**Background**

A purchasing group of public railways and city transport operators is re-equipping its overhaul workshops. Gearbox covers, axle boxes and brake units are now moved by crane between washing, machining and inspection. The group will tender for a six-axis robot arm on a straight floor track, serving stations on both sides. The bidder is a special machine builder. Its mill travels 1.3 m, its lathes take 1 m, and it cannot grind gear teeth.

**Goals**

- Carry 165 kg, tool included, with its centre up to 300 mm ahead of the tool flange and 200 mm off its axis.
- Reach at least 2.75 m from the arm's upright axis to the wrist centre, in every direction.
- Travel at least 7.5 m between end stops, at 1.5 m/s. The three main joints turn at 115°/s or more.
- Return to a taught point within 0.5 mm.
- Bring two air lines (6 bar, 8 mm hose) and 24 V signals to the forearm.
- Let worn running gear be changed without lifting the arm off.

**Constraints**

- 200 units a year, at a price of at most €110,000 each without controller.
- Floor space: 11.2 m by 1.25 m. Installed mass: 4.5 t at most.
- No piece brought into the hall may be longer than 4.2 m.
- The concrete floors are out of level by up to 10 mm.
- Indoor air with brake dust and oil mist.
- Tool flange to ISO 9409-1-125-6-M10.
- Safety to ISO 10218-1: every axis holds its load when power fails.
- The controller is a separate lot and feeds 200 V servo motors.
- Wearing bearings, seals and drives must be catalogue types, so that spares can be tendered for.

# The design

**What the load asks of each joint**

I size for 165 kg at 366 mm ahead of the flange, a little beyond the brief. The wrist centre is 215 mm behind the flange, so the load puts 165 × 9.81 × 0.581 = 940 N m on J5. With the forearm level, J3 carries 3,740 N m from the load and about 1,700 N m from the links.

| Axis | Must hold, N m | Reducer rated | Motor through gearing |
|---|---|---|---|
| J2, less balancer | 6,130 | 6,300 | 36 × 210 × 0.85 = 6,430 |
| J3 | 5,440 | 5,700 | 36 × 192.75 × 0.85 = 5,900 |
| J4, J5, load alone | 940 | 1,000 | at least 10 × 118 × 0.85 = 1,000 |
| J6, load 200 mm off axis | 324 | 600 | 10 × 82 × 0.75 = 615 |

J1 carries no weight in torque. It gets 30 × 150 × 0.85 = 3,800 N m for acceleration. Link masses are estimates.

**1. An arm that is not straight at its working reach**

The links are 1,075 mm and 1,730 mm, with a 225 mm rise at the elbow and the shoulder 312 mm ahead of J1. With J2 at its limit of 76°, the wrist reaches 312 + 1,043 + 1,745 = 3,100 mm. At 2.75 m the elbow is therefore still bent, and the arm can move outward as well as inward.

**2. Springs carry half the shoulder's load**

At full reach the shoulder sees about 12 kN m, and still over 9 kN m at 2.75 m. The reducer holds 6.3. A counterweight of equal effect, 600 mm behind the shoulder, would weigh 1,000 kg and break the mass limit. Instead a can on trunnions holds three nested springs. Their rod pulls on a pin 190 mm from J2. At full reach, 31 kN × 0.19 m gives 5.9 kN m; with the arm upright the line of pull passes almost through J2.

J2's ratio of 210 is settled from both sides. It gives the torque above, and 4,200 / 210 × 6 = 120°/s.

**3. Wrist motors at the elbow**

Motors in the wrist would put 33 kg at the far end and take flexing cables through J4 and J5 in brake dust. I put three 2.5 kW motors behind the elbow, driving nested shafts through the forearm. No cable enters the wrist. The price is more gear meshes and seals.

**4. A full turn and still a hard stop**

A fixed stop allows less than 360°. Here the turret's dog pushes a sliding block along a 45 mm pin, 86 mm either way, onto a buffer. This gives ±185°. The motor's peak puts 9,500 / 0.29 = 33 kN on a buffer. In a full-speed run-in the fork slips in its slots: 145 kN × 55 mm takes 8 kJ. At 130°/s the load alone brings 165 × 3.68² × 2.27² / 2 = 5.8 kJ. The motor's push adds 33 kN × 55 mm = 1.8 kJ, and the links take the sum past 8 kJ, so the slots must be made longer before release.

**5. A bed that passes the door and takes dirt**

Two 100 × 250 × 12 tubes with 560 mm between them form the bed, in three sections; the longest is 3,750 mm. Guide bars bridge the splices. Feet stand at most 1,265 mm apart.

Profiled rails with ball carriages would run more smoothly, but they need more accurate seats and finer protection. The price ceiling favours hardened flat bars, 45 × 30, with catalogue cam rollers. Load and links at full sideways reach tip the carriage with about 13 kN m. Over the 824 mm roller gauge that is 16 kN, against 8.8 kN of weight per side. The far side would lift, so each of the six units also has a roller under the bar. Eccentrics take up the play. The loaded side bears 25 kN, which bends a beam between feet by about 0.09 mm.

**6. Rack drive**

A belt over 8 m stretches 8 mm at 0.1% strain, and a screw that long whips. A module 3 rack and a 30-tooth pinion keep the drive equally stiff everywhere. At 1.5 m/s the motor turns at 1,500 / 282.7 × 60 × 10 = 3,180 rpm, under its 3,500. It gives 6 kN rated for about 1,785 kg, or 3.4 m/s² before the rotor's own inertia. A jack screw sets the backlash. The pinion wears, and the brief wants such parts from a catalogue, so it is a catalogue type, 30 mm wide and 50 mm long over its hub. A 10.5 mm spacer above it brings its teeth level with the rack.

**7. Links cut to fit the machine tools**

- **Lower arm:** at about 1,440 mm it outgrows the mill. Two steel castings are welded over a spigot and stress-relieved, and then each hub is machined. Its walls are 13 mm thick.
- **Forearm:** at 1,265 mm it outgrows the lathe. Two turned ends are welded to a 150 × 8 tube, and the seats are finished afterwards. Bending there is 4.7 kN m / 120 cm³ = 39 MPa.
- **Turret, elbow and wrist:** ductile iron sand castings. At 200 a year patterns pay; permanent moulds would not.
- **Base:** grey iron, since it is thick and bolted flat.
- **Gears:** 16MnCr5, hobbed to finish before hardening. Backlash is left for distortion: 0.3 mm at J1 and 0.2 mm in the wrist's spur gears.

**8. Cables and air**

Connectors at the bed feed an energy chain fixed near mid-travel, so it needs only 57 links. The harness rises through J1 and follows the lower arm. It crosses to the forearm in the one sector that the lower arm never enters. Air and signal sockets sit on the elbow guard.

**Making**

- Weld, stress-relieve and straighten each bed section. Then mill 5.5 mm off the guide and rack seats, in lengths of at most 1,260 mm.
- Plasma-cut the carriage plate from ground stock and drill it in a jig; at 1,325 mm it outgrows the mill.
- Cast with machining stock, and bore related gear and bearing seats to within 0.06 mm of position (0.1 mm at J1).
- Laser-cut and fold brackets, trays and covers.
- Buy motors, reducers, guides, racks, the track pinion, rollers, bearings and seals.

**Assembly and service**

1. Level and splice the bed; fit trays, guides and rack.
2. Run the carriage on from one end; fit posts, buffers, drive and chain.
3. Join base, J1 reducer and turret, and bolt them to the carriage.
4. Add the J2 reducer and lower arm. Stand it upright, jack the balancer rod out 5 mm and slide in the crank pin.
5. Add the elbow, forearm with its shafts, then the wrist. Shim the mitre gears.
6. Lay the harness, grease, and set each zero with a two-pin gauge.

For service, the carriage is propped, and a roller unit's dowels are drawn upward and its screws removed. It then slides off the guide sideways.

**Check against the brief**

- **Payload and offsets:** not shown yet. J2 runs at 97% and J3 at 95% of rating on estimated masses, so there is little room for heavier castings. They must be weighed before release, and thinned if too heavy. At the brief's limits the load's centre is 552 mm from the wrist centre and puts 894 N m on J5, which leaves 106 N m for the wrist's own weight, still to be summed. J1's main bearings must be confirmed for 13 kN m of tilt.
- **Reach:** met, 3,100 mm against 2,750, all round with ±185°. How much of J3's range is usable depends on J2; the controller must keep the forearm off balancer and carriage.
- **Travel:** met, 8,525 mm between buffers against 7,500. The last 0.5 m at each end is limited to 0.25 m/s, and slowing down for it takes further length.
- **Speeds:** met by ratio only; the slowest main joint reaches 120°/s against 115. Under full load at 115°/s, J2 needs 6,130 × 2.01 / 0.85 = 14.5 kW and J3 nearly 13 kW, each from a 6.5 kW motor. The motors' torque curve and heating must be worked out, or larger ones chosen. The track motor's 15 kN peak would put 675 N m on a 450 N m gearbox, so the controller must limit it to 10 kN: 10,000 × 0.045 = 450 N m.
- **Taught point within 0.5 mm:** to be tested. J1's gear play alone is worth 0.18 mm at the flange.
- **Air and signals:** met, two couplings for 8 mm hose and 10 bar, and a 24 V socket at the elbow.
- **Running gear:** met, for the rollers as described. The pinion lifts out with its drive; guides and racks unscrew once the carriage stands clear.
- **Floor space:** met, about 10,320 × 1,100 mm of 11,200 × 1,250. The bed is 10,100 mm long over its stop posts, and the energy chain's loop stands out some 220 mm more when the carriage is at the left end.
- **Mass:** 4,000 kg estimated against 4,500, to be weighed.
- **Longest piece:** met, 3,750 mm against 4,200.
- **Uneven floor:** met, 12 mm of adjustment against 10.
- **Dust and mist:** joints and shafts are sealed, but guides and rack lie open; to be tested. If they wear, they need wipers and a cover, which the model lacks.
- **Flange:** met in size, with six M10 on 125 mm and an 80 mm register, whose H7 fit must still be added to the model.
- **Holding without power:** every motor has a brake; J2's holds 60 × 210 = 12,600 N m against 6,130, J3's 11,565 against 5,440, J4's and J5's at least 12 × 118 = 1,416 against the load's 940, and J6's 984 against 324. Conformity to ISO 10218-1 is to be assessed with the controller. J1's stop needs longer slots before release, and new buffers and screws after a full-speed run-in.
- **Supply:** met, 200 V motors.
- **Catalogue spares:** missed for two bronze steady bushes in the forearm's shafts and for the arm's spur gears, which are made to drawing. Met for seals, motors, the other bearings and the track's rack, pinion and gearbox. A second source for the reducers, with their special input shafts, is to be confirmed; the splined bores of J6's mitre gears are special. Before release, the steady bushes must become catalogue parts, which the model doesn't have yet. Bushes of 40 × 46 and 25 × 32 leave no room for the tolerances of the cold-drawn tubes, so other tube sizes or machined seats have to be worked out. The group must also say by then whether drawings that any gear maker may use will do for the spur gears, input shafts and splined bores; a no would change the gearing.
- **Price:** not costed; parts and machine hours at 200 a year must be set against €110,000 before release. Flat guides, sand castings, folded sheet and unground teeth serve it.

design.py (build123d, millimetres) builds the pieces and their assembly, and ends with product, the parts list, where each made piece names the folder of its shop programs. Its other words: bodies: what moves as one, the first standing still; joins: how the copies of a body hold; joints: a tree, each at 0 in the pose drawn; stops: copies that meet at the end of a range; loops: pins that close a linkage; couples: gears, screws, belts and cables; followers: pushed along until they touch; springs: their two ends; cables: drawn only; order: each copy with the way it comes from, and how far; show: about six seconds of the product at work; stands: false if it is held, hung or bolted down; mounted: what a wall, door or bench holds; pushed: stays until it is moved on; yearly: how many are made in a year; spec: the ratings, loads, sizes and flows of such a product; drives: what moves each axis; tools: tool points with their payload; tolerances: datums, sizes and fits that matter, by piece. Part 1 of 6:

FILE: design.py
"""Six-axis long-reach robot arm on a 10 m rack-and-pinion floor track."""

import math
from bisect import bisect
from collections import defaultdict, namedtuple
from functools import cache
from itertools import accumulate, pairwise

from build123d import *


# ---------------------------------------------------------------- axes
ROBOT_X, SEAT_Z = 1100, 360
J2_X, J2_Z, LEAN = 312, 670, -60
LOWER_ARM, ELBOW_RISE, FOREARM, FLANGE_X = 1075, 225, 1730, 215
J2_RANGE, J3_RANGE = (-60, 76), (-79, 233)
ZERO_HOLE_D, ZERO_HOLE_L, J1_ZERO_ANGLE, J2_ZERO_ANGLE = 6, 8, 45, -38

# ---------------------------------------------------------------- bed
BED_END, BED_SIDE, SPLICES = 5000, 380, (-1875, 1250)
BEAM_W, BEAM_H, BEAM_Z, TUBE_WALL, TUBE_R = 100, 250, 20, 12, 18
BEAM_Y, BEAM_TOP = BED_SIDE - BEAM_W / 2, BEAM_Z + BEAM_H
END_PLATE_T = 20
SECTIONS = {"left": (END_PLATE_T - BED_END, SPLICES[0]), "middle": SPLICES, "right": (SPLICES[1], BED_END - END_PLATE_T)}
FEET_X = (-4700, -3440, -2175, -1575, -310, 950, 1550, 2550, 3575, 4800)
FOOT_W, FOOT_L, FOOT_T, FOOT_CORNER, JACK_Y, JACK_D = 170, 170, 25, 25, 100, 30
GUSSET_T, GUSSET_X = 20, 70
FLOOR_PAD_D, FLOOR_PAD_T = 120, 12
CROSS_W, CROSS_H, CROSS_L = 160, 80, 2 * (BED_SIDE - BEAM_W)
SPLICE_L, SPLICE_H, SPLICE_T, SPLICE_Z = 240, 90, 10, 75
GUIDE_Z, GUIDE_H, GUIDE_T, GUIDE_END, GUIDE_L, SCREW_PITCH = 212, 45, 30, 4920, 2000, 125
# The seats are stitch-welded along both edges, 40 in every 170; the beads are left off
SEAT_STOCK = 5.5  # milled off the seats once a section is welded, stress-relieved and straightened to within 2
SEAT_BUTTS = {"left": (-3930, -2840), "middle": (-830, 190), "right": (2510, 3770)}  # each bar is one reach of the mill
GUIDE_SEAT_H, GUIDE_SEAT_T = 60, 20 - SEAT_STOCK
GUIDE_FACE = BED_SIDE + GUIDE_SEAT_T + GUIDE_T
# The rack runs on for 110 or more past where the pinion stands when the carriage meets a buffer
RACK_MODULE, RACK_TEETH, RACK_SIZE, RACK_COUNT, RACK_START, RACK_Y = 3, 109, 29, 9, -GUIDE_END, -285
RACK_L, RACK_SCREW_Y = RACK_TEETH * math.pi * RACK_MODULE, -17
RACK_SEAT_W, RACK_SEAT_T, RACK_SEAT_Y = 40, 15 - SEAT_STOCK, -310
RACK_Z = BEAM_TOP + RACK_SEAT_T
POST_T, POST_W, POST_H, POST_Z, BUFFER_Z, BUFFER_L = 50, 80, 270, 245, 340, 75
DOGS_X, DOG_Y, DOG_L, DOG_SIZE = (-4645, 3870), 310, 50, 25
# The brake stops the carriage from 1.5 m/s in 390; the cams are met 455 before the buffers, and reach on past their stroke
CAMS_X, CAM_Y, CAM_L, CAM_T = (-4450, 3675), 345, 550, 10
TRAY_L, TRAY_W, TRAY_H, TRAY_T, TRAY_Z = 2000, 240, 60, 3, BEAM_Z + CROSS_H
TRAYS_X, TRAY_SCREWS_Y = [k * TRAY_L - 5030 for k in range(3)], (-104, 104)
BED_SOCKET_X, BED_EARTH = -460, (FEET_X[4], -170)
SUPPORT_X, SUPPORT_Z, SUPPORT_D, SUPPORT_W, STAND_L, STAND_T = 800, 280, 50, 200, 80, 4  # the roller under the chain's upper run
GUIDE_DOWEL, GUIDE_DOWEL_X = 12, 30
RACK_DOWEL, DOWEL_D, DOWEL_L, BASE_DOWEL_D = 8, 10, 40, 16
PULL_DOWELS = {"Guide dowel": (GUIDE_DOWEL, DOWEL_L), "Rack dowel": (RACK_DOWEL, 35), "Roller unit dowel": (DOWEL_D, 60)}
SOCKET_PITCH, SOCKET_W, SOCKET_L = 50, 43, 140  # heavy-duty connectors of size 24B, side by side

# ---------------------------------------------------------------- carriage and energy chain
PLATE_X, PLATE_SIDE, PLATE_T = (-965, 360), 485, 40
TRAVEL = (BUFFER_L - BED_END - PLATE_X[0] - ROBOT_X, BED_END - BUFFER_L - PLATE_X[1] - ROBOT_X)
UNITS_X, UNIT_L, UNIT_T, UNIT_Y = (-860, -285, 290), 140, 55, GUIDE_FACE + 3
UNIT_TOP = SEAT_Z - PLATE_T - GUIDE_Z
ROLLER_D, STUD_D, STUD_X, SIDE_ROLLER_D, SIDE_PIN_D, SIDE_X = 62, 24, -20, 52, 20, 34
STUD_Z, SIDE_Y = (GUIDE_H + ROLLER_D) / 2, GUIDE_FACE + SIDE_ROLLER_D / 2 - UNIT_Y
SIDE_ROLLER_W, UNIT_LAND = 25, -49  # two side rollers to a unit run on the lands above and below the guide's screws
THROW, COLLAR_D, PIN_FOOT_D, PIN_TIP_D = 1, 28, 24, 16  # eccentrics set the lower and side rollers against the guide
TRACK_TEETH, FELT_TEETH, TRACK_RATIO = 30, 30, 10
DRIVE_AT = (-850, RACK_Y + RACK_MODULE * TRACK_TEETH / 2)
FELT_AT = (-660, RACK_Y + RACK_MODULE * FELT_TEETH / 2)
DRIVE_PLATE, DRIVE_PLATE_T, GEARBOX, GEARBOX_H, GEARBOX_PILOT = 220, 20, 142, 155, 130
SWITCHES, REFERENCE_SWITCH, SWITCH_D, SWITCH_GAP = [(-707, CAM_Y), (-673, CAM_Y)], (-690, DOG_Y), 18, 4
CARRIAGE_EARTH = (-740, 250)
LINK_PITCH, LINK_H, LINK_W, LINK_BEND, LINKS = 91, 60, 180, 30, 57
CHAIN_Y, CHAIN_FIXED_X, CHAIN_MOVING_X = 0, -660, -960  # fixed at the middle of the moving end's travel
BRACKET_H, BRACKET_T, BRACKET_L = 88, 6, 170

# ---------------------------------------------------------------- base and turret
FOOT_HALF, BASE_FOOT_T, BASE_TOP, J1_SEAT = 290, 38, 200, 195
BASE_REAR, BOX_TOP, WINDOW_Z, BATTERY_X, BATTERY_Y, LID_T = -500, 178, 92, -45, -285, 2
# J1's drag stop: the turret's dog pushes a block along a level pin, so J1 passes half a turn either way before the block meets a buffer.
STOP_X, STOP_PIN_Z, STOP_PIN_D, STOP_TRAVEL, STOP_SLIP = -290, 52, 45, 86, 55
STOP_W, STOP_BLOCK_L, STOP_BLOCK_TOP, STOP_BUFFER_L, STOP_BUFFER_H, J1_DOG_Z = 80, 60, 68, 45, 56, 264
STOP_FORK_W, STOP_FORK_H, STOP_FORK_T, STOP_CHEEK_T, STOP_WASHER_T = 180, 80, 22, 30, 8
TURRET_Z, TURRET_DECK, J1_MOTOR_Z = 295, 398, 465
J1_MODULE, J1_TEETH, J1_GEAR_Z, J1_MOTOR_ANGLE = 3, (96, 24), 340, -100
SLEEVE_D = 100
J2_FACE, J2_MOTOR_Y, HUB_R = 10, -110, 195
TRUNNION_X, TRUNNION_Z, CAN_Y, EAR_GAP, EAR_OUT = -318, 660, 134, 150, 194

# ---------------------------------------------------------------- balancer
CAN_R, CAN_BORE_R, CAN_REAR, CAN_FRONT, CAN_BOSS = 135, 116, -170, 345, 146
CRANK_R, CRANK_PIN_D, CRANK_SHOULDER_D, CRANK_SLOT, BALL_W = 190, 30, 36, 56, 22
ROD_D, ROD_L, ROD_END_L, BUSH_D, TRUNNION_D = 40, 490, 70, 46, 50
# The springs draw 16 kN with the arm upright and 31 kN at full reach, which keeps J2 within its rated torque with the payload
# They are of hot-coiled 51CrV4, and see 650 MPa at full reach and 750 when solid, where EN 13906-1 allows 820 to 880
SPRINGS = {"outer": (224, 23, 8.5, 670), "inner": (170, 18, 11, 650), "core": (126, 14, 14, 595)}  # outside, wire, active coils, free
SPRING_STEP = 8  # each step on spring plate and lid centres one spring and carries the next

# ---------------------------------------------------------------- lower arm: x along it, y forward, z along J2
ARM_PARTING, ARM_WALL, ARM_NEAR, ARM_FAR, HEAD_R, HEAD_NEAR, HEAD_FAR = 175, 13, 33, 190, 168, 153, 274
ARM_SEAM = 810  # the link outgrows the mill, so two castings are welded here, and each hub is machined afterwards
SEAM_LIP_L, SEAM_LIP_T, SEAM_PLAY, SEAM_LEAN = 15, 7, 1.5, -9  # the head's spigot, which locates the two and backs the weld's root
SHANK = [(-25, -135, 184, 42, 187), (90, -105, 194, 42, 187), (205, -75, 201, 44, 204), (320, -54, 205, 58, 226), (435, -45, 209, 88, 245),
         (550, -42, 212, 124, 260), (665, -46, 211, 148, 267), (780, -60, 203, 156, 268), (895, -90, 183, 157, 268), (1010, -135, 146, 157, 266)]
ARM_STOPS, ARM_CORE_HOLE, ARM_CORE_HOLE_D = [(230, -48), (208, -111)], (745, 90), 45
STOPPER_D, STOPPER_L, STOPPER_SLEEVE_D, STOPPER_SLEEVE_L, J2_STOPPER_OUT = 40, 130, 50, 48, 72
J3_STOP_R, J3_STOP_ANGLE, J3_OVERRUN, J3_STOPPER_OUT = 200, -8, 6, 51
ARM_PADS_Z, HARNESS_Y, HARNESS_D, ARM_COVER_X, ARM_COVER_L, ARM_COVER_W = 276, 80, 40, 560, 240, 170
ARM_CLAMPS = [(270, 230), (780, ARM_PADS_Z)]
ARM_BOSSES = [(225, 170, 212), (295, 175, 225), (725, 165, 272), (725, -5, 272)]  # for the user's dress pack

# ---------------------------------------------------------------- elbow and forearm, from J3
J3_FACE, J3_MOTOR_Y, CASE_REAR, NECK_X, NECK_D, NECK_BORE, TAIL_SEAT = 118, 10, -24, 190, 265, 190, 9
GUARD_X, GUARD_T, GUARD_REAR, GUARD_SIDE, PANEL_TOP = 105, 12, -95, -275, 52
WRIST_MODULE, WRIST_TEETH, GEAR_W = 2, (60, 30), 18
WRIST_DRIVES = {"J4": (30, 64), "J5": (132, 38), "J6": (228, 12)}  # motor's angle round the forearm, x of its gears
FOREARM_D, FOREARM_WALL, FOREARM_TUBE = 150, 8, (287, 1353)
# Each girth weld is a single-bevel butt weld on a backing spigot (ISO 9692-1), fused right through, ground flush and tested by ultrasound.
# A low step holds its root gap and melts into the first pass; the grooves are drawn before they are filled
ROOT_GAP, ROOT_STEP, WELD_GROOVE = 4, 1.5, 12
FOREARM_BOSSES, PAD_L, PAD_W, PAD_T = (380, 570, 1170), 60, 20, 10
# The harness crosses the lower arm's plane in the one sector that the arm never enters; a clamp on a bracket holds it there
CROSSING_X, CROSSING_Y, CROSSING_Z, CROSSING_W, CROSSING_T = FOREARM_BOSSES[1], 305, 212, 80, 6
WASHER_D, LARGE_WASHER_D, WASHER_T, NEEDLE_RACE = 42, 54, 5, 15.96
DRIVE_TUBES = {"J4": (55, 4.5, 240, 1380), "J5": (40, 4, 110, 1450), "J6": (25, 3, 80, 1612)}  # d, wall, from, to
STEADIES, STEADY_X, STEADY_L = {"J4": "J5", "J5": "J6"}, 850, 20  # a bush in each tube keeps the next one from whirling
FOREARM_SPIGOT_L, WELD_STOCK, FLOAT = 25, 1, 1.5

# ---------------------------------------------------------------- wrist, from its centre
J4_FACE, WRIST_FACE, J5_FACE, J5_RING, NOSE_X = -283, -233, -58, -90, 150
CROSS_TEETH, IDLER_TEETH, CROSS_BEARING_Y, GEAR_FLOOR, GEAR_LID = 30, 24, 44, 70, 98
FLANGE_DOWEL, FLANGE_DOWEL_D = (0, -51), 6
WRIST_PILOT, WRIST_PORT_D, CIRCLIP_GROOVE = 99.95, 55, (65, 2.15)
# Both inner faces of the fork are machined. The pivot's seal is pressed 1 onto one of them, between the bearing's bore and the idler's pin
FORK_FACES, PIVOT_SEAL, PIVOT_SEAL_Y = (-69, 58), (82, 90, 7), 52
IDLER_X = WRIST_MODULE * (CROSS_TEETH + IDLER_TEETH) / 2
CROSS_X = 2 * IDLER_X

# ---------------------------------------------------------------- bought units
PITCH = {3: 0.5, 4: 0.7, 5: 0.8, 6: 1, 8: 1.25, 10: 1.5, 12: 1.75, 16: 2, 20: 2.5}
FINE = {10: 1, 12: 1.5, 18: 1, 20: 1.5, 30: 2}  # grease nipple, plug, switch, panel fitting, rod end and levelling screw
HEAD = {3: 5.5, 4: 7, 5: 8.5, 6: 10, 8: 13, 10: 16, 12: 18, 16: 24, 20: 30}
CLEAR = {3: 3.4, 4: 4.5, 5: 5.5, 6: 6.6, 8: 9, 10: 11, 12: 13.5, 16: 17.5, 20: 22}
SUNK_HEAD = 33.6  # ISO 10642 M16
KEYS = {24: (8, 4, 3), 35: (10, 5, 3), 40: (12, 5, 3), 55: (16, 6, 4)}  # DIN 6885 by shaft: wide, sunk, proud
JOURNAL_KEYS = KEYS | {35: (10, 3, 3), 55: (16, 4, 3)}  # the hollow journals take thin keys, ISO 2491, in hubs with standard keyways
Motor = namedtuple("Motor", "square length pilot circle screw shaft shaft_l rotor cap cap_h")
MAIN_MOTOR = Motor(174, 205, 114.3, 200, 12, 35, 79, 108, 168, 48)
# With 165 kg at the wrist's permitted moment, 366 beyond the flange, J3 holds 5440 N m and J2, less its balancer, 6130.
# Both take the motor's longer stack: 36 N m gives 5900 and 6430 through their reducers at 85%
ARM_MOTOR = MAIN_MOTOR._replace(length=230, cap_h=40)
TRACK_MOTOR = Motor(174, 350, 114.3, 200, 12, 35, 79, 100, 105, 60)
WRIST_MOTOR = Motor(130, 175, 110, 145, 8, 24, 58, 72, 90, 42)
Reducer = namedtuple("Reducer", "d flange pilot back front hub face input circle count screw hub_circle hub_count hub_screw ratio")
REDUCERS = {  # z = 0 is the case's mounting face
    "J1": Reducer(370, 92, 310, 10, 0, 290, 100, 160, 340, 16, 12, 230, 12, 16, -37.5),
    "J2": Reducer(370, 20, 310, 55, 50, 270, 80, 56, 344, 24, 12, 230, 18, 16, 210),
    "J3": Reducer(340, 32, 290, 70, 0, 250, 42, 56, 317, 24, 12, 190, 18, 16, 192.75),
    "J4": Reducer(220, 48, 170, 15, 0, 160, 50, 72, 196, 12, 10, 138, 12, 10, -59),
    "J5": Reducer(214, 10, 170, 20, 26, 146, 34, 52, 194, 16, 8, 116, 12, 10, -61),
    "J6": Reducer(182, 38, 140, 4, 8, 124, 48, 30, 162, 12, 8, 102, 12, 8, 41),
}
BEARINGS = {"6004": (20, 42, 12), "6007": (35, 62, 14), "6012": (60, 95, 18), "6806": (30, 42, 7), "6809": (45, 58, 7),
            "6812": (60, 78, 10), "7203": (17, 40, 12)}
NEEDLE_CUPS = {"HK1614": 22, "HK1622": 22}  # outside
LIP_SEALS = {"Sleeve": (100, 120, 12), "Root": (60, 80, 8), "Bell": (55, 72, 8), "J4 journal": (40, 47, 4), "J4 gear": (45, 55, 5),
             "J5 gear": (30, 40, 5)}
GROOVES = {2: (2.7, 1.5), 3: (4, 2.3)}  # of an O-ring, by cord: wide, deep
HUB_RINGS = {"J1": (140, 3), "J2": (195, 3), "J3": (155, 3), "J4": (105, 3), "J5": (130, 2), "J6": (75, 3)}  # bore, cord
Mitre = namedtuple("Mitre", "module teeth face bore hub front back splined")
J5_MITRE, J6_MITRE = Mitre(3, 25, 12, 35, 50, 48, 70, False), Mitre(2.5, 20, 10, 14, 24, 20, 40, True)

UP = (Align.CENTER, Align.CENTER, Align.MIN)
DOWN = (Align.CENTER, Align.CENTER, Align.MAX)
CENTRE = [(0, 0)]
DRAFT, LEAD_IN, SHARP = 1.5, 0.5, 0.1
PRESS, SNUG = 0.03, 0.014  # interference on the diameter: of a pressed seat, and of a ball bearing
SLIP = 0.03  # the play of a dowel in the piece that is set down on it
STRETCHED = 0.975  # the free bore of a rubber sleeve or ring, over its seat


# ================================================================ frames, patterns and features
def frame(origin, z_dir, x_dir):
    return Location(Plane(origin, x_dir=x_dir, z_dir=z_dir))


def facing_x(x, y=0, z=0, way=1):
    return frame((x, y, z), (way, 0, 0), (0, way, 0))


def facing_y(y, x=0, z=0, way=1):
    return frame((x, y, z), (0, way, 0), (1, 0, 0))


def facing_z(z, x=0, y=0, way=1):
    return frame((x, y, z), (0, 0, way), (1, 0, 0))


def spot(at, *point):
    return (at * Pos(*point)).position if point else at.position


def out_of(at):
    return Plane(at).z_dir


def polar(radius, angle):
    return radius * math.cos(math.radians(angle)), radius * math.sin(math.radians(angle))


def ring(circle, count):
    return [polar(circle / 2, (k + 0.5) * 360 / count) for k in range(count)]


def grid(xs, ys):
    return [(x, y) for x in xs for y in ys]


def oblong(x0, x1, y0, y1, r=0):
    return [(x0, y0, r), (x1, y0, r), (x1, y1, r), (x0, y1, r)]


def outline(points, edge=0):
    """A sketch through (x, y) or (x, y, corner radius); edge breaks the square outside corners off the y axis."""
    flat = [Vector(p[0], p[1]) for p in points]
    sense = sum(a.cross(b).Z for a, b in zip(flat, flat[1:] + flat[:1]))
    with BuildSketch(mode=Mode.PRIVATE) as sketch:
        Polygon(*(flat if sense > 0 else flat[::-1]), align=None)
        for k, point in enumerate(points):
            before, after = flat[k] - flat[k - 1], flat[(k + 1) % len(flat)] - flat[k]
            if len(point) > 2 and point[2]:
                fillet(sketch.vertices().sort_by_distance(flat[k])[0], point[2])
            elif edge and point[0] and abs(before.dot(after)) < 1e-6 and before.cross(after).Z * sense > 0:
                chamfer(sketch.vertices().sort_by_distance(flat[k])[0], edge)
    return sketch.sketch


def turned(profile, at=Location(), edge=0, mode=Mode.ADD):
    """Revolves (radius, z) points about the z axis of a frame."""
    revolve(at * Location(Plane.XZ) * outline(profile, edge), Axis.Z.located(at), mode=mode)


def raised(points, height, at=Location(), taper=0, mode=Mode.ADD):
    """Extrudes an outline along the z axis of a frame."""
    extrude(at * outline(points), height, dir=Plane(at).z_dir, taper=taper, mode=mode)


def lofted(*sections, mode=Mode.ADD):
    """A ruled loft through (frame, outline) sections."""
    loft([at * outline(points) for at, points in sections], ruled=True, mode=mode)


def side_view(y):
    """The frame in which an outline is given as (x, z)."""
    return facing_y(y, way=-1)


def drawn(points, y0, y1, taper=DRAFT):
    """An (x, z) outline drawn from y0 to y1, with draft."""
    way = 1 if y1 > y0 else -1
    raised([(p[0], -way * p[1], *p[2:]) for p in points], abs(y1 - y0), facing_y(y0, way=way), taper)


Cut = namedtuple("Cut", "kind at points size depth cored fine pointed", defaults=(0, False, False))
Cut.__doc__ = """A machined feature at points of a frame whose z axis looks out of the piece. A drill, tap, ream, sink (flat
floor), bore (a fit), groove, keyseat or window goes depth below the frame; a face or spigot clears depth above it. size is a diameter or
(length, width); cored is the diameter that is open already, that a spigot keeps, that a countersink has, or that rounds a face's corners;
a pointed hole ends in its drill's cone."""


def machine(cuts):
    """Takes the machined features off the part that is being built."""
    for cut in cuts:
        places = [cut.at * Pos(x, y) for x, y in cut.points]
        if cut.kind in ("bore", "ream"):
            r = cut.size / 2
            tip, above = (0.6 * r, 1) if cut.pointed else (0, 0)
            for at in places:
                turned([(0, -cut.depth - tip), (r, -cut.depth), (r, -LEAD_IN), (r + LEAD_IN + above, above), (0, above)], at, mode=Mode.SUBTRACT)
        elif cut.pointed:
            r = cut.size / 2
            for at in places:
                turned([(0, -cut.depth - 0.6 * r), (r, -cut.depth), (r, 0), (0, 0)], at, mode=Mode.SUBTRACT)
        elif cut.kind == "countersunk":
            r, head = cut.size / 2, cut.cored / 2
            for at in places:
                turned([(0, -cut.depth), (r, -cut.depth), (r, r - head), (head, 0), (0, 0)], at, mode=Mode.SUBTRACT)
        elif cut.kind in ("spigot", "back face"):
            turned(oblong(cut.cored / 2, cut.size / 2, 0, cut.depth if cut.kind == "spigot" else -cut.depth), places[0], mode=Mode.SUBTRACT)
        elif cut.kind == "keyseat":
            with BuildSketch(mode=Mode.PRIVATE) as slot:
                SlotOverall(*cut.size)
            for at in places:
                extrude(at * slot.sketch, -cut.depth, mode=Mode.SUBTRACT)
        elif isinstance(cut.size, tuple):
            (a, b), (corner, floor) = (v / 2 for v in cut.size), (11, -cut.depth) if cut.kind == "window" else (cut.cored / 2, 0)
            raised(oblong(-a, a, -b, b, corner), cut.depth, places[0] * Pos(Z=floor), mode=Mode.SUBTRACT)
        else:
            with Locations(*places):
                Cylinder(cut.size / 2, cut.depth, align=UP if cut.kind == "face" else DOWN, mode=Mode.SUBTRACT)


def fine_tap(at, points, d, depth):
    return Cut("tap", at, points, d, depth, fine=True)


def zero_hole(axis, radius, angle):
    """One of two radial holes, on either side of a joint, that a two-pin gauge enters only at the joint's zero."""
    return Cut("ream", axis * Rot(Z=angle) * facing_x(radius), CENTRE, ZERO_HOLE_D, ZERO_HOLE_L, pointed=True)


def pitch_of(cut):
    return (FINE if cut.fine else PITCH)[cut.size]


def counterbored(at, points, screw, depth, head_depth):
    return [Cut("drill", at, points, CLEAR[screw], depth), Cut("sink", at, points, HEAD[screw] + 1.5, head_depth)]


def keyway(shaft, z0, z1):
    wide, _, proud = KEYS[shaft]
    raised(oblong(0, shaft / 2 + proud + 0.3, -wide / 2, wide / 2), z1 - z0, Pos(Z=z0), mode=Mode.SUBTRACT)


def fitted_key(shaft, z0, z1):
    wide, _, proud = KEYS[shaft]
    raised(oblong(shaft / 2 - 2, shaft / 2 + proud, -wide / 2, wide / 2), z1 - z0, Pos(Z=z0))


def key_seat(shaft, z, length):
    return Cut("keyseat", frame((shaft / 2, 0, z), (1, 0, 0), (0, 0, 1)), CENTRE, (length, JOURNAL_KEYS[shaft][0]), JOURNAL_KEYS[shaft][1])


Teeth = namedtuple("Teeth", "module count z0 z1")
BACKLASH = 0.05  # of the module
# With no gear grinder at hand, teeth are finish-hobbed before they are case-hardened, and only bores and seats are ground
# Of a wrist mesh's 0.2 of backlash, the bores' positions take 0.05 at most and the quench 0.1; of J1's 0.3, they take 0.08 and 0.17
# J6's mitre gears sit on involute splines, centred on their tips; at the peak of 37 N m the flanks bear 32 MPa. z: from the cone's apex
SPLINE, SPLINE_NECK_D, SPLINE_NECK_L = Teeth(0.5, 26, J6_MITRE.front + 1, J6_MITRE.front + 12), 11.6, 6


def flank(module, count, backlash=BACKLASH):
    """(radius, half angle) from root to tip of a 20 degree involute tooth."""
    pitch, involute = module * count / 2, lambda a: math.tan(a) - a
    base, root = pitch * math.cos(math.radians(20)), pitch - 1.25 * module
    at_base = (math.pi / 2 - backlash) / count + involute(math.radians(20))
    start = max(base, root + 0.1 * module)
    radii = [start + (pitch + module - start) * f for f in (0, 0.12, 0.35, 0.65, 1)]
    points = [(r, math.degrees(at_base - involute(math.acos(base / r)))) for r in radii]
    return [(root, points[0][1]), *points]


def cut_teeth(teeth):
    """Cuts the gaps of a spur gear whose first tooth points along x."""
    step = 360 / teeth.count
    near, far = ([polar(r, a if side else step - a) for r, a in flank(teeth.module, teeth.count)] for side in (1, 0))
    with BuildSketch(mode=Mode.PRIVATE) as gap:
        with BuildLine():
            Spline(*near[1:])
            Polyline(near[-1], polar(teeth.module * (teeth.count / 2 + 2), step / 2), far[-1])
            Spline(*far[1:])
            Polyline(far[1], far[0], near[0], near[1])
        make_face()
    gaps = [Pos(Z=teeth.z0) * Rot(Z=k * step) * gap.face() for k in range(teeth.count)]
    extrude(gaps, teeth.z1 - teeth.z0, dir=(0, 0, 1), mode=Mode.SUBTRACT)


def splined_end(r):
    """From the axis outward: a splined shaft end, and the neck in which the hob runs out."""
    neck, seat = SPLINE_NECK_D / 2, SPLINE.z1 + SPLINE_NECK_L
    return [(0, SPLINE.z0), (r, SPLINE.z0), (r, SPLINE.z1), (neck, SPLINE.z1, 0.6), (neck, seat, 0.6), (r, seat)]


def spline_section(root, backlash):
    """The outline of the spline's teeth on that root radius; the first points along x."""
    side = [(r, a) for r, a in flank(SPLINE.module, SPLINE.count, backlash)[1::2] if r > root]
    tooth = [(root, -side[0][1]), *((r, -a) for r, a in side), *side[::-1], (root, side[0][1])]
    return [polar(r, a + k * 360 / SPLINE.count) for k in range(SPLINE.count) for r, a in tooth]


def lathe_piece(profile, cuts=(), teeth=None, bore=None):
    with BuildPart() as piece:
        turned(profile, edge=LEAD_IN)
        if teeth:
            cut_teeth(teeth)
        if bore:
            keyway(bore, min(p[1] for p in profile), max(p[1] for p in profile))
        machine(cuts)
    return piece.part


def flat_piece(points, thickness, cuts=()):
    with BuildPart() as piece:
        raised(points, thickness)
        machine(cuts)
    return piece.part


def plain_round(profile):
    with BuildPart() as piece:
        turned(profile)
    return piece.part


def cast_piece(body, rooms, cuts):
    """A casting: its outer body with the machining stock, less its cored rooms, less what is machined."""
    with BuildPart() as piece:
        add(body)
        for room in rooms:
            add(room, mode=Mode.SUBTRACT)
        machine(cuts)
    return piece.part


# ================================================================ bed
SPLICE_HOLES = grid([28 * (k - 3.5) for k in range(8)], (-28, 28))
GUIDE_SCREWS_X = [GUIDE_END - SCREW_PITCH * (k + 0.5) for k in range(79)]
RACK_HOLES = [(RACK_L * (n + 0.5) + SCREW_PITCH * (k - 3.5), RACK_SCREW_Y) for n in range(RACK_COUNT) for k in range(8)]
GUIDE_LENGTHS = [GUIDE_L] * 4 + [GUIDE_L - SCREW_PITCH]
GUIDE_DOWELS_X = [GUIDE_END - k * GUIDE_L - x for k, length in enumerate(GUIDE_LENGTHS) for x in (GUIDE_DOWEL_X, length - GUIDE_DOWEL_X)]
RACK_DOWELS = [(RACK_L * (n + 0.5) + 3 * side * SCREW_PITCH, RACK_SCREW_Y) for n in range(RACK_COUNT) for side in (-1, 1)]
CROSS_CUTS = [Cut("tap", facing_z(CROSS_H / 2, CROSS_L / 2), grid((*(CHAIN_Y + y for y in TRAY_SCREWS_Y), BED_EARTH[1]), (0,)), 6, TUBE_WALL + 5)]
POST_HOLES = grid((-22, 22), (-110, -15))


def box_tube(width, height, length, cuts=()):
    with BuildPart() as tube:
        with BuildSketch(Plane.YZ):
            RectangleRounded(width, height, TUBE_R)
            RectangleRounded(width - 2 * TUBE_WALL, height - 2 * TUBE_WALL, TUBE_R - TUBE_WALL, mode=Mode.SUBTRACT)
        extrude(amount=length)
        machine(cuts)
    return tube.part


def section_length(section):
    return SECTIONS[section][1] - SECTIONS[section][0]


def beam_cuts(section, side):
    start, end = SECTIONS[section]
    drop = BEAM_Z + BEAM_H / 2 - SPLICE_Z
    points = [(s + x - start, side * (drop + z)) for s in SPLICES for x, z in SPLICE_HOLES if start < s + x < end]
    wall, guide = facing_y(side * BEAM_W / 2, way=side), side * (BEAM_Z + BEAM_H / 2 - GUIDE_Z)
    # Drills and taps run out through the wall behind the seats
    reliefs = [Cut("drill", wall, [(x - start, guide) for x in GUIDE_SCREWS_X + GUIDE_DOWELS_X if start < x < end], 14, TUBE_WALL + 2)]
    if side < 0:
        under_rack = [(RACK_START + x - start, RACK_Y + y + BEAM_Y) for x, y in RACK_HOLES + RACK_DOWELS if start < RACK_START + x < end]
        reliefs.append(Cut("drill", facing_z(BEAM_H / 2), under_rack, 10, TUBE_WALL + 4))
    return [Cut("tap", wall, points, 10, TUBE_WALL + 8), *reliefs]


def make_beam(section, side):
    return box_tube(BEAM_W, BEAM_H, section_length(section), beam_cuts(section, side))


def make_cross_member():
    return box_tube(CROSS_W, CROSS_H, CROSS_L, CROSS_CUTS)


def flat_bar(width, thickness, length, cuts=()):
    with BuildPart() as bar:
        Box(length, width, thickness)
        machine(cuts)
    return bar.part


GUIDE_SEATS = {f"{section} {letter}": ends for section, (start, end) in SECTIONS.items()
               for letter, ends in zip("ABC", pairwise((start, *SEAT_BUTTS[section], end)))}
RACK_SEATS = {seat: (start, min(end, round(RACK_START + RACK_COUNT * RACK_L + 50, -1))) for seat, (start, end) in GUIDE_SEATS.items()}


def guide_seat_cuts(seat):
    start, end = GUIDE_SEATS[seat]
    cuts = [Cut(kind, facing_z(GUIDE_SEAT_T / 2), [(x - (start + end) / 2, 0) for x in xs if start < x < end], d, 22)
            for kind, xs, d in (("tap", GUIDE_SCREWS_X, 10), ("ream", GUIDE_DOWELS_X, GUIDE_DOWEL - PRESS))]
    return [cut for cut in cuts if cut.points]


def make_guide_seat(seat):
    start, end = GUIDE_SEATS[seat]
    return flat_bar(GUIDE_SEAT_H, GUIDE_SEAT_T, end - start, guide_seat_cuts(seat))


def rack_seat_cuts(seat):
    start, end = RACK_SEATS[seat]
    top = facing_z(RACK_SEAT_T / 2, RACK_START - (start + end) / 2, RACK_Y - RACK_SEAT_Y)
    return [Cut(kind, top, [p for p in points if start < RACK_START + p[0] < end], d, 16)
            for kind, points, d in (("tap", RACK_HOLES, 8), ("ream", RACK_DOWELS, RACK_DOWEL - PRESS))]


def make_rack_seat(seat):
    start, end = RACK_SEATS[seat]
    return flat_bar(RACK_SEAT_W, RACK_SEAT_T, end - start, rack_seat_cuts(seat))


def make_switch_dog():
    return flat_bar(DOG_SIZE, DOG_SIZE, DOG_L)


def make_limit_cam():
    return flat_bar(DOG_SIZE, CAM_T, CAM_L)


FOOT_SIDE = [(FOOT_W / 2, 0), (FOOT_W / 2, FOOT_L - FOOT_CORNER), (FOOT_W / 2 - FOOT_CORNER, FOOT_L)]
FOOT = [*FOOT_SIDE, *((-x, y) for x, y in FOOT_SIDE[::-1])]
FOOT_CUTS = [fine_tap(facing_z(FOOT_T), [(0, JACK_Y)], JACK_D, FOOT_T + 9)]
GUSSET = [(0, 0), (FOOT_L - FOOT_CORNER, 0), (FOOT_L - FOOT_CORNER, 8), (20, 58), (0, 58)]
END_PLATE = oblong(-BEAM_W / 2, BEAM_W / 2, BEAM_Z - POST_Z, BEAM_TOP - POST_Z, TUBE_R)
END_PLATE_CUTS = [Cut("tap", facing_z(END_PLATE_T), POST_HOLES, 16, END_PLATE_T + 9)]
SPLICE, SPLICE_HOLE_D = oblong(-SPLICE_L / 2, SPLICE_L / 2, -SPLICE_H / 2, SPLICE_H / 2, 5), 12
POST = oblong(-POST_W / 2, POST_W / 2, -POST_H / 2, POST_H / 2)
POST_CUTS = [*counterbored(facing_z(POST_T), POST_HOLES, 16, POST_T, 17),
             Cut("tap", facing_z(0, y=BUFFER_Z - POST_Z, way=-1), CENTRE, 12, 28)]


def make_foot():
    return flat_piece(FOOT, FOOT_T, FOOT_CUTS)


def make_gusset():
    return flat_piece(GUSSET, GUSSET_T)


def make_floor_pad():
    return plain_round(oblong(11, FLOOR_PAD_D / 2, 0, FLOOR_PAD_T))


def make_end_plate():
    return flat_piece(END_PLATE, END_PLATE_T, END_PLATE_CUTS)


def make_splice_plate():
    return flat_piece(SPLICE, SPLICE_T, [Cut("drill", facing_z(SPLICE_T), SPLICE_HOLES, SPLICE_HOLE_D, SPLICE_T)])


def make_stop_post():
    return flat_piece(POST, POST_T, POST_CUTS)


def folded(path, thickness, length, cuts=()):
    """Sheet folded square along x. path: (y, z) corners of its middle line; the inside radius is 1.5 thicknesses."""
    corners = [Vector(*p) for p in path]
    ways = [(b - a).normalized() for a, b in zip(corners, corners[1:])]
    sides = {1: [], -1: []}
    for corner, before, after in zip(corners, ways[:1] + ways, ways + ways[-1:]):
        turn = before.cross(after).Z
        out = Vector(0, 0, 1).cross(before + after if turn else before) * thickness / 2
        for side, points in sides.items():
            point = corner + out * side
            points.append((point.X, point.Y, thickness * (2 - side * turn / 2) * abs(turn)))
    with BuildPart() as sheet:
        raised(sides[1] + sides[-1][::-1], length, facing_x(0))
        machine(cuts)
    return sheet.part


END_LINK_HOLES = {"outer": grid((27,), (-66, 66)), "inner": grid((64,), (-66, 66))}
TRAY = [(-TRAY_W / 2, TRAY_H), (-TRAY_W / 2, TRAY_T / 2), (TRAY_W / 2, TRAY_T / 2), (TRAY_W / 2, TRAY_H)]
BED_SOCKET_HALF, BED_SOCKET_H, BED_SOCKET_HOLES = 60, 160, grid((-45, 45), (-86, 86))
BED_SOCKETS = [facing_x(BED_SOCKET_HALF, k * SOCKET_PITCH, BED_SOCKET_H / 2) for k in (-1, 0, 1)]
STAND_HOLES = grid((-25, 25), (-60, 60))
# One pattern of holes serves all three trays
TRAY_CUTS = [Cut("drill", facing_z(TRAY_T), grid([x - start for start in TRAYS_X for x in FEET_X if 0 < x - start < TRAY_L], TRAY_SCREWS_Y), 8, TRAY_T),
             Cut("drill", facing_z(TRAY_T, CHAIN_FIXED_X - TRAYS_X[2]) * Rot(Z=180), END_LINK_HOLES["outer"], CLEAR[6], TRAY_T),
             Cut("drill", facing_z(TRAY_T, BED_SOCKET_X - TRAYS_X[2]), BED_SOCKET_HOLES, CLEAR[6], TRAY_T),
             Cut("drill", facing_z(TRAY_T, SUPPORT_X - TRAYS_X[2]), STAND_HOLES, CLEAR[6], TRAY_T)]
STAND_AXLE_Z, STAND_SIDE = SUPPORT_Z - TRAY_Z - TRAY_T, (SUPPORT_W + STAND_T) / 2
STAND = [(40, STAND_T / 2), (STAND_SIDE, STAND_T / 2), (STAND_SIDE, STAND_AXLE_Z + 30)]
STAND_CUTS = [Cut("drill", facing_z(STAND_T, STAND_L / 2), STAND_HOLES[1::2], 7, STAND_T),
              Cut("drill", facing_y(SUPPORT_W / 2 + STAND_T, STAND_L / 2, STAND_AXLE_Z), CENTRE, CLEAR[8], STAND_T)]
BRACKET = [(-BRACKET_L, BRACKET_T / 2), (-110, BRACKET_T / 2), (-110, BRACKET_H - BRACKET_T / 2), (-20, BRACKET_H - BRACKET_T / 2)]
BRACKET_HOLES = grid((150,), (-68, 68))
BRACKET_CUTS = [Cut("drill", facing_z(BRACKET_H, LINK_W / 2) * Rot(Z=-90), END_LINK_HOLES["inner"], CLEAR[6], BRACKET_T),
                Cut("drill", facing_z(BRACKET_T, LINK_W / 2) * Rot(Z=-90), BRACKET_HOLES, CLEAR[10], BRACKET_T)]


def make_chain_tray():
    return folded(TRAY, TRAY_T, TRAY_L, TRAY_CUTS)


def make_chain_bracket():
    return folded(BRACKET, BRACKET_T, LINK_W, BRACKET_CUTS)


def make_roller_stand():
    return folded(STAND, STAND_T, STAND_L, STAND_CUTS)


SUPPORT_AXLE_CUTS = [Cut("tap", facing_z(way * SUPPORT_W / 2, way=way), CENTRE, 8, 18) for way in (-1, 1)]


def make_support_roller_axle():
    end = SUPPORT_W / 2
    return lathe_piece([(0, -end), (10, -end), (10, 4 - end), (7.5, 4 - end), (7.5, end - 4), (10, end - 4), (10, end), (0, end)], SUPPORT_AXLE_CUTS)


def make_support_roller():
    return plain_round(oblong(7.55, SUPPORT_D / 2, 4.1 - SUPPORT_W / 2, SUPPORT_W / 2 - 4.1))


def make_guide_bar(length):
    points = [(-SCREW_PITCH * (k + 0.5), 0) for k in range(length // SCREW_PITCH)]
    holes = [Cut("drill", facing_z(GUIDE_T), points, 12, GUIDE_T), Cut("sink", facing_z(GUIDE_T), points, 18, 12),  # with play to align it
             Cut("ream", facing_z(GUIDE_T), grid((-GUIDE_DOWEL_X, GUIDE_DOWEL_X - length), (0,)), GUIDE_DOWEL, GUIDE_T)]
    return flat_piece(oblong(-length, 0, -GUIDE_H / 2, GUIDE_H / 2), GUIDE_T, holes)


def make_rack():
    """A matched set of lengths that butt in the middle of a gap. Module 3, 20 degrees; y = 0 is the pitch line."""
    pitch, slope, tip, root = math.pi * RACK_MODULE, math.tan(math.radians(20)), RACK_MODULE, -1.25 * RACK_MODULE
    tooth = [(side * (pitch / 4 - y * slope), y) for side, y in ((-1, root), (-1, tip), (1, tip), (1, root))]
    teeth = [((k + 0.5) * pitch + x, y) for k in range(RACK_TEETH) for x, y in tooth]
    points = [(0, tip - RACK_SIZE), (0, root), *teeth, (RACK_L, root), (RACK_L, tip - RACK_SIZE)]
    holes = [*counterbored(facing_z(RACK_SIZE), RACK_HOLES[:8], 8, RACK_SIZE, 8), Cut("ream", facing_z(RACK_SIZE), RACK_DOWELS[:2], RACK_DOWEL, RACK_SIZE)]
    length = flat_piece(points, RACK_SIZE, holes).solid()
    return Part([Pos(k * RACK_L, 0) * length for k in range(RACK_COUNT)])


def make_levelling_anchor():
    # A hollow jack screw, its lock nut and the M20 anchor through it, as one piece that ends at the floor
    with BuildPart() as anchor:
        turned([(0, 0), (10, 0), (10, FLOOR_PAD_T), (JACK_D / 2, FLOOR_PAD_T), (JACK_D / 2, 64), (10, 64), (10, 96), (0, 96)], edge=1)
        for z, flats, height in ((BEAM_Z + FOOT_T, 46, 15), (64, 36, 12), (76, 30, 16)):
            raised(ring(flats / math.cos(math.pi / 6), 6), height, Pos(Z=z))
    return anchor.part


def make_buffer():
    return plain_round([(0, -20), (6, -20), (6, 0), (35, 0), (35, 40, 50), (16, BUFFER_L, 12), (0, BUFFER_L)])


def make_bed_socket():
    with BuildPart() as socket:
        raised(oblong(-BED_SOCKET_HALF, BED_SOCKET_HALF, -95, 95, 5), 6)
        raised(oblong(-BED_SOCKET_HALF, BED_SOCKET_HALF, -76, 76, 4), BED_SOCKET_H)
        for at in BED_SOCKETS:
            raised(oblong(-SOCKET_W / 2, SOCKET_W / 2, -SOCKET_L / 2, SOCKET_L / 2, 4), 5, at)
        machine([Cut("drill", facing_z(6), BED_SOCKET_HOLES, CLEAR[6], 6), *(Cut("window", at * Pos(Z=5), CENTRE, (35, 120), 20) for at in BED_SOCKETS)])
    return socket.part


def make_chain_link(end=False):
    """Outer cheeks with eyes at x = 0, inner cheeks with pins one pitch on; it bends toward -z."""
    r, side, middle = LINK_H / 2, LINK_W / 2, LINK_PITCH / 2
    with BuildPart() as link:
        raised([(1 - r, -r, 29), (middle + 6, -r), (middle + 13, r), (1 - r, r, 29)], 5.5, side_view(side))
        raised([(middle - 6, -r), (LINK_PITCH + r - 1, -r, 29), (LINK_PITCH + r - 1, r, 29), (middle - 13, r)], 6, side_view(side - 6))
        raised(oblong(middle - 6, middle + 6, -r, r), 12, side_view(side))
        with Locations(side_view(side) * Pos(LINK_PITCH, 0)):
            Cylinder(9.8, 12, align=UP)
        machine([Cut("drill", facing_y(side), CENTRE, 20, 6)])
        mirror(about=Plane.XZ)
        for bar, z in (("outer", r - 3), ("inner", 3 - r)):
            with Locations((END_LINK_HOLES[bar][0][0] if end else middle, 0, z)):
                Box(32 if end else 46, LINK_W - 26, 6)
            with Locations((middle, 0, z)):
                Box(12, LINK_W - 12, 6)
            if end:
                machine([Cut("drill", facing_z(z + 3), END_LINK_HOLES[bar], CLEAR[6], 6)])
    return link.part


# ================================================================ carriage
BASE_BOLTS = [(sx * a, sy * b) for sx in (-1, 1) for sy in (-1, 1) for a, b in ((200, 250), (250, 200))]
UNIT_FRAMES = [frame((x, side * UNIT_Y, GUIDE_Z - SEAT_Z), (0, side, 0), (-side, 0, 0)) for side in (-1, 1) for x in UNITS_X]
BASE_DOWELS = grid((225, -225), (225,))  # the first enters a hole of the base, the second a slot
UNIT_HOLES, UNIT_DOWEL_HOLES = grid((-52, 0, 52), (0,)), [(-26, 12), (26, -12)]
UNIT_TOP_FACE = facing_y(UNIT_TOP, z=UNIT_T / 2)
UNIT_SCREWS, UNIT_DOWELS = ([tuple(spot(at * UNIT_TOP_FACE, *p, 0))[:2] for at in UNIT_FRAMES for p in holes] for holes in (UNIT_HOLES, UNIT_DOWEL_HOLES))
DRIVE_PLATE_HOLES, DRIVE_DOWELS, GEARBOX_HOLES = grid((-94, 94), (-94, 94)), grid((-94, 94), (0,)), ring(165, 4)
JACK_BLOCK_AT, JACK_BLOCK_L, JACK_BLOCK_SIZE, JACK_BLOCK_HOLES = (-900, -112), 70, 20, grid((-24, 24), (0,))
CARRIAGE = oblong(*PLATE_X, -PLATE_SIDE, PLATE_SIDE, 10)
CARRIAGE_OPENING = Cut("drill", facing_z(PLATE_T), [DRIVE_AT], 120, PLATE_T)
CARRIAGE_CUTS = [Cut("tap", facing_z(PLATE_T), BASE_BOLTS, 20, PLATE_T + 10),
                 Cut("ream", facing_z(PLATE_T), BASE_DOWELS, BASE_DOWEL_D - PRESS, PLATE_T + 3),
                 Cut("ream", facing_z(PLATE_T), UNIT_DOWELS, DOWEL_D, PLATE_T + 3),
                 Cut("ream", facing_z(PLATE_T, *DRIVE_AT), DRIVE_DOWELS, DOWEL_D - PRESS, PLATE_T + 3),
                 Cut("tap", facing_z(PLATE_T, *JACK_BLOCK_AT), JACK_BLOCK_HOLES, 8, 22),
                 fine_tap(facing_z(PLATE_T), [*SWITCHES, REFERENCE_SWITCH], SWITCH_D, PLATE_T + 6),
                 Cut("tap", facing_z(PLATE_T), [CARRIAGE_EARTH], 6, 14),
                 Cut("tap", facing_z(PLATE_T, *DRIVE_AT), DRIVE_PLATE_HOLES, 12, 30),
                 Cut("tap", facing_z(PLATE_T, CHAIN_MOVING_X, CHAIN_Y), BRACKET_HOLES, 10, 26),
                 Cut("tap", facing_z(0, *FELT_AT, way=-1), CENTRE, 10, 22),
                 Cut("countersunk", facing_z(PLATE_T), UNIT_SCREWS, CLEAR[16], PLATE_T, SUNK_HEAD)]


def make_carriage_plate():
    return flat_piece(CARRIAGE, PLATE_T, [CARRIAGE_OPENING, *CARRIAGE_CUTS])


UNIT = [(-UNIT_L / 2, UNIT_TOP, 3), (-UNIT_L / 2, -25, 12), (STUD_X - 30, -86, 24), (STUD_X + 32, -86, 24), (STUD_X + 32, UNIT_LAND, 11),
        (UNIT_L / 2, UNIT_LAND, 10), (UNIT_L / 2, UNIT_TOP, 3)]
STUDS, NUT_SEAT = grid((STUD_X,), (STUD_Z, -STUD_Z)), 36
PIN_LOCK = (SIDE_X + THROW, UNIT_LAND + 12)
UNIT_CUTS = [Cut("ream", facing_z(0, way=-1), [(STUD_X, -STUD_Z)], STUD_D, UNIT_T),
             Cut("bore", facing_z(0, way=-1), [(STUD_X + THROW, STUD_Z)], COLLAR_D, NUT_SEAT + 2),
             Cut("tap", facing_z(UNIT_T), [PIN_LOCK], 10, 27),
             Cut("sink", facing_z(UNIT_T), STUDS, 52, UNIT_T - NUT_SEAT), Cut("window", facing_z(UNIT_T), [(0, STUD_Z)], (88, 40), 10),
             Cut("window", facing_z(UNIT_T), [(SIDE_X, 0)], (66, 2 * SIDE_ROLLER_W + 1), UNIT_T + 1),
             Cut("tap", UNIT_TOP_FACE, UNIT_HOLES, 16, 27), Cut("ream", UNIT_TOP_FACE, UNIT_DOWEL_HOLES, DOWEL_D - PRESS, 20),
             *(Cut("ream", facing_y(UNIT_LAND, SIDE_X + THROW, SIDE_Y, -1), CENTRE, d, depth) for d, depth in ((PIN_FOOT_D, 26), (PIN_TIP_D, 97)))]
ECCENTRIC_PIN = [(0, UNIT_LAND - 12), (PIN_FOOT_D / 2 - 0.03, UNIT_LAND - 12), (PIN_FOOT_D / 2 - 0.03, SIDE_ROLLER_W), (PIN_TIP_D / 2 - 0.03, SIDE_ROLLER_W),
                 (PIN_TIP_D / 2 - 0.03, 46), (0, 46)]
ECCENTRIC = Cut("spigot", facing_z(-SIDE_ROLLER_W, -THROW), CENTRE, 62, 72, SIDE_PIN_D - 0.06)
TOMMY_HOLE = Cut("drill", facing_y(-PIN_FOOT_D / 2, z=UNIT_LAND - 6, way=-1), CENTRE, 6, PIN_FOOT_D)


def make_eccentric_pin():
    return lathe_piece(ECCENTRIC_PIN, [ECCENTRIC, TOMMY_HOLE])


def make_roller_housing():
    """x along the track, y up from the guide's middle, z outward."""
    return flat_piece(UNIT, UNIT_T, UNIT_CUTS)


GEARBOX_PLATE = oblong(-DRIVE_PLATE / 2, DRIVE_PLATE / 2, -DRIVE_PLATE / 2, DRIVE_PLATE / 2, 12)
GEARBOX_PLATE_CUTS = [Cut("drill", facing_z(DRIVE_PLATE_T), DRIVE_PLATE_HOLES, CLEAR[12], DRIVE_PLATE_T),  # the play sets the backlash
                      Cut("drill", facing_z(DRIVE_PLATE_T), grid((-98, 98), (-40, 40)), 8, DRIVE_PLATE_T),
                      *counterbored(facing_z(0, way=-1), GEARBOX_HOLES, 10, DRIVE_PLATE_T, 10.5),
                      Cut("keyseat", facing_z(DRIVE_PLATE_T) * Rot(Z=90), [p[::-1] for p in DRIVE_DOWELS], (20, DOWEL_D + 0.05), DRIVE_PLATE_T + 0.5),
                      Cut("bore", facing_z(DRIVE_PLATE_T), CENTRE, GEARBOX_PILOT, DRIVE_PLATE_T + 0.5, 122)]


def make_gearbox_plate():
    """Two dowels in its slots take the driving force; a jack screw moves it toward the rack."""
    return flat_piece(GEARBOX_PLATE, DRIVE_PLATE_T, GEARBOX_PLATE_CUTS)


JACK_BLOCK_CUTS = [Cut("drill", facing_z(JACK_BLOCK_SIZE / 2), JACK_BLOCK_HOLES, CLEAR[8], JACK_BLOCK_SIZE),
                   Cut("tap", facing_y(JACK_BLOCK_SIZE / 2), CENTRE, 10, JACK_BLOCK_SIZE + 6)]


def make_jack_block():
    return flat_bar(JACK_BLOCK_SIZE, JACK_BLOCK_SIZE, JACK_BLOCK_L, JACK_BLOCK_CUTS)


def pinion_profile(teeth, bore, hub, z0, z1):
    """A keyed sleeve from z0 to z1 that carries teeth."""
    tip = teeth.module * (teeth.count / 2 + 1)
    below = [(hub / 2, z0), (hub / 2, teeth.z0, 1)] if z0 < teeth.z0 else []
    above = [(hub / 2, teeth.z1, 1), (hub / 2, z1)] if z1 > teeth.z1 else []
    return [(bore / 2, z0), *below, (tip, teeth.z0), (tip, teeth.z1), *above, (bore / 2, z1)]


GEARBOX_SHAFT, PINION_END = 40, SEAT_Z + DRIVE_PLATE_T - RACK_Z

# A catalogue pinion, 30 wide and 50 long; a spacer fills the shaft up to its shoulder
TRACK_PINION_TEETH = Teeth(RACK_MODULE, TRACK_TEETH, PINION_END - 30, PINION_END)
TRACK_PINION = pinion_profile(TRACK_PINION_TEETH, GEARBOX_SHAFT, 70, PINION_END - 50, PINION_END)
PINION_SPACER = oblong(GEARBOX_SHAFT / 2 + 0.05, 30, 40, PINION_END - 50)


def make_track_pinion():
    return lathe_piece(TRACK_PINION, teeth=TRACK_PINION_TEETH, bore=GEARBOX_SHAFT)


def make_pinion_spacer():
    return lathe_piece(PINION_SPACER, bore=GEARBOX_SHAFT)


GEARBOX_CUTS = [Cut("tap", facing_z(-GEARBOX_H, way=-1), ring(TRACK_MOTOR.circle, 4), 12, 28), Cut("tap", facing_z(0), GEARBOX_HOLES, 10, 20)]
GEARBOX_SHAFT_CUTS = [Cut("tap", facing_z(PINION_END - 2), CENTRE, 8, 22)]


def make_gearbox_case():
    """z = 0 is its flange; the shaft points along z."""
    half = GEARBOX / 2
    with BuildPart() as case:
        raised(oblong(-half, half, -half, half, 8), 100, Pos(Z=-100))
        machine([Cut("sink", facing_z(-20), grid((-half, half), (-half, half)), 50, 80)])
        raised(oblong(-92, 92, -92, 92, 10), GEARBOX_H - 100, Pos(Z=-GEARBOX_H))
        Cylinder(GEARBOX_PILOT / 2 - 0.02, 15, align=UP)
        turned([(0, 15), (25.1, 15), (25.1, -20), (50.1, -20), (50.1, -85), (30.1, -85), (30.1, -140), (57.2, -140), (57.2, -GEARBOX_H),
                (0, -GEARBOX_H)], mode=Mode.SUBTRACT)
        machine(GEARBOX_CUTS)
    return case.part


def make_gearbox_output():
    with BuildPart() as shaft:
        turned([(0, -64), (50, -64), (50, -20.2), (25, -20.2), (25, 40), (GEARBOX_SHAFT / 2, 40), (GEARBOX_SHAFT / 2, PINION_END - 2), (0, PINION_END - 2)])
        fitted_key(GEARBOX_SHAFT, 45, PINION_END - 6)
        machine(GEARBOX_SHAFT_CUTS)
    return shaft.part


def make_gearbox_input():
    with BuildPart() as sun:
        turned([(0, -64.2), (40, -64.2), (40, -84.8), (30, -84.8), (30, -138), (17.5, -138), (17.5, -74), (0, -74)])
        keyway(TRACK_MOTOR.shaft, -138, -74)
    return sun.part


STUD_THREAD = (24.5, 49.5)


def make_follower_stud(eccentric=False):
    """NUKR 62, or NUKRE 62 with its eccentric collar."""
    end = STUD_THREAD[1]
    with BuildPart() as pin:
        turned([(0, -30.5), (22, -30.5), (22, -27.5), (16, -27.5), (16, -3), (22, -3), (22, 0), (STUD_D / 2, 0), (STUD_D / 2, end), (0, end)])
        if eccentric:
            with Locations((THROW, 0)):
                Cylinder(COLLAR_D / 2 - 0.03, 22, align=UP)
    return pin.part


def make_follower_roller():
    r = ROLLER_D / 2
    return plain_round([(22.5, -29.5), (r, -29.5, 1), (r, -1.5, 1), (22.5, -1.5), (22.5, -3.1), (16.05, -3.1), (16.05, -27.4), (22.5, -27.4)])


def make_side_roller_hub():
    r = SIDE_PIN_D / 2
    return plain_round([(r, -12.5), (19, -12.5), (19, -10), (14, -10), (14, 10), (19, 10), (19, 12.5), (r, 12.5)])


def make_side_roller():
    r = SIDE_ROLLER_D / 2
    return plain_round([(19.5, -12), (r, -12, 2), (r, 12, 2), (19.5, 12), (19.5, 9.9), (14.05, 9.9), (14.05, -9.9), (19.5, -9.9)])


def make_lubricator():
    """The felt pinion's hollow axle with its 125 ml cartridge; z = 0 is the plate's underside"""
    return plain_round([(0, 15), (5, 15), (5, 0), (12, 0), (12, -10.8), (6, -10.8), (6, -39.2), (12, -39.2), (12, -50), (26, -56), (26, -150, 6), (0, -150)])


def make_felt_pinion():
    return lathe_piece(oblong(6.1, RACK_MODULE * (FELT_TEETH / 2 + 1), -39, -11), teeth=Teeth(RACK_MODULE, FELT_TEETH, -39, -11))


def make_switch(target):
    """Its lock nut keeps its gap to a dog or cam of that height."""
    tip = BEAM_TOP + target + SWITCH_GAP - SEAT_Z
    with BuildPart() as switch:
        turned([(0, tip), (SWITCH_D / 2, tip), (SWITCH_D / 2, 8), (6, 8), (6, 20), (0, 20)], edge=1)
        raised(ring(27.7, 6), 4)
    return switch.part


# ================================================================ standard parts
def make_cap_screw(d, length):
    """ISO 4762."""
    with BuildPart() as screw:
        turned([(0, -length), (d / 2, -length), (d / 2, 0), (HEAD[d] / 2, 0), (HEAD[d] / 2, d), (0, d)])
        raised(ring(0.9 * d, 6), d, Pos(Z=0.45 * d), mode=Mode.SUBTRACT)
    return screw.part


def make_countersunk_screw(d, length):
    """ISO 10642; z = 0 is the top of the head."""
    head = SUNK_HEAD / 2
    with BuildPart() as screw:
        turned([(0, -length), (d / 2, -length), (d / 2, d / 2 - head), (head, 0), (0, 0)])
        raised(ring(0.77 * d, 6), d, Pos(Z=-0.36 * d), mode=Mode.SUBTRACT)
    return screw.part


def make_nut(d, flats, height):
    return flat_piece(ring(flats / math.cos(math.pi / 6), 6), height, [Cut("tap", facing_z(height), CENTRE, d, height)])


def make_sleeve(bore, d, length):
    return plain_round(oblong(bore / 2, d / 2, 0, length))


def make_dowel(d, length):
    return lathe_piece(oblong(0, d / 2, 0, length))


def puller_thread(d, length):
    return [Cut("tap", facing_z(length), CENTRE, 5 if d < 10 else 6, d)]


def make_pull_dowel(d, length):
    """ISO 8735."""
    return lathe_piece(oblong(0, d / 2, 0, length), puller_thread(d, length))


def make_key(shaft, length):
    wide, sunk, proud = JOURNAL_KEYS[shaft]
    with BuildPart() as key:
        with BuildSketch(Plane.XY.offset(-sunk)):
            SlotOverall(length, wide + PRESS)  # tight in its P9 seat
        extrude(amount=sunk + proud)
    return key.part


def make_bearing_ring(name, inner):
    """The balls and their cage go with the inner ring."""
    bore, d, width = BEARINGS[name]
    middle, ball = (bore + d) / 4, 0.14 * (d - bore)
    with BuildPart() as race:
        turned(oblong(bore / 2, middle - 0.6 * ball, 0, width) if inner else oblong(middle + 0.6 * ball, d / 2, 0, width), edge=0.5)
        with Locations((0, 0, width / 2)):
            Torus(middle, ball + 0.05 * (not inner), mode=Mode.ADD if inner else Mode.SUBTRACT)
    return race.part


def make_grease_nipple():
    with BuildPart() as nipple:
        turned([(0, -8), (5, -8), (5, 4), (2.5, 5), (2.5, 8), (3.3, 9.5), (2, 12), (0, 12)])
        raised(ring(15, 6), 4)
    return nipple.part


LUG_T, LUG_L = 2, 18
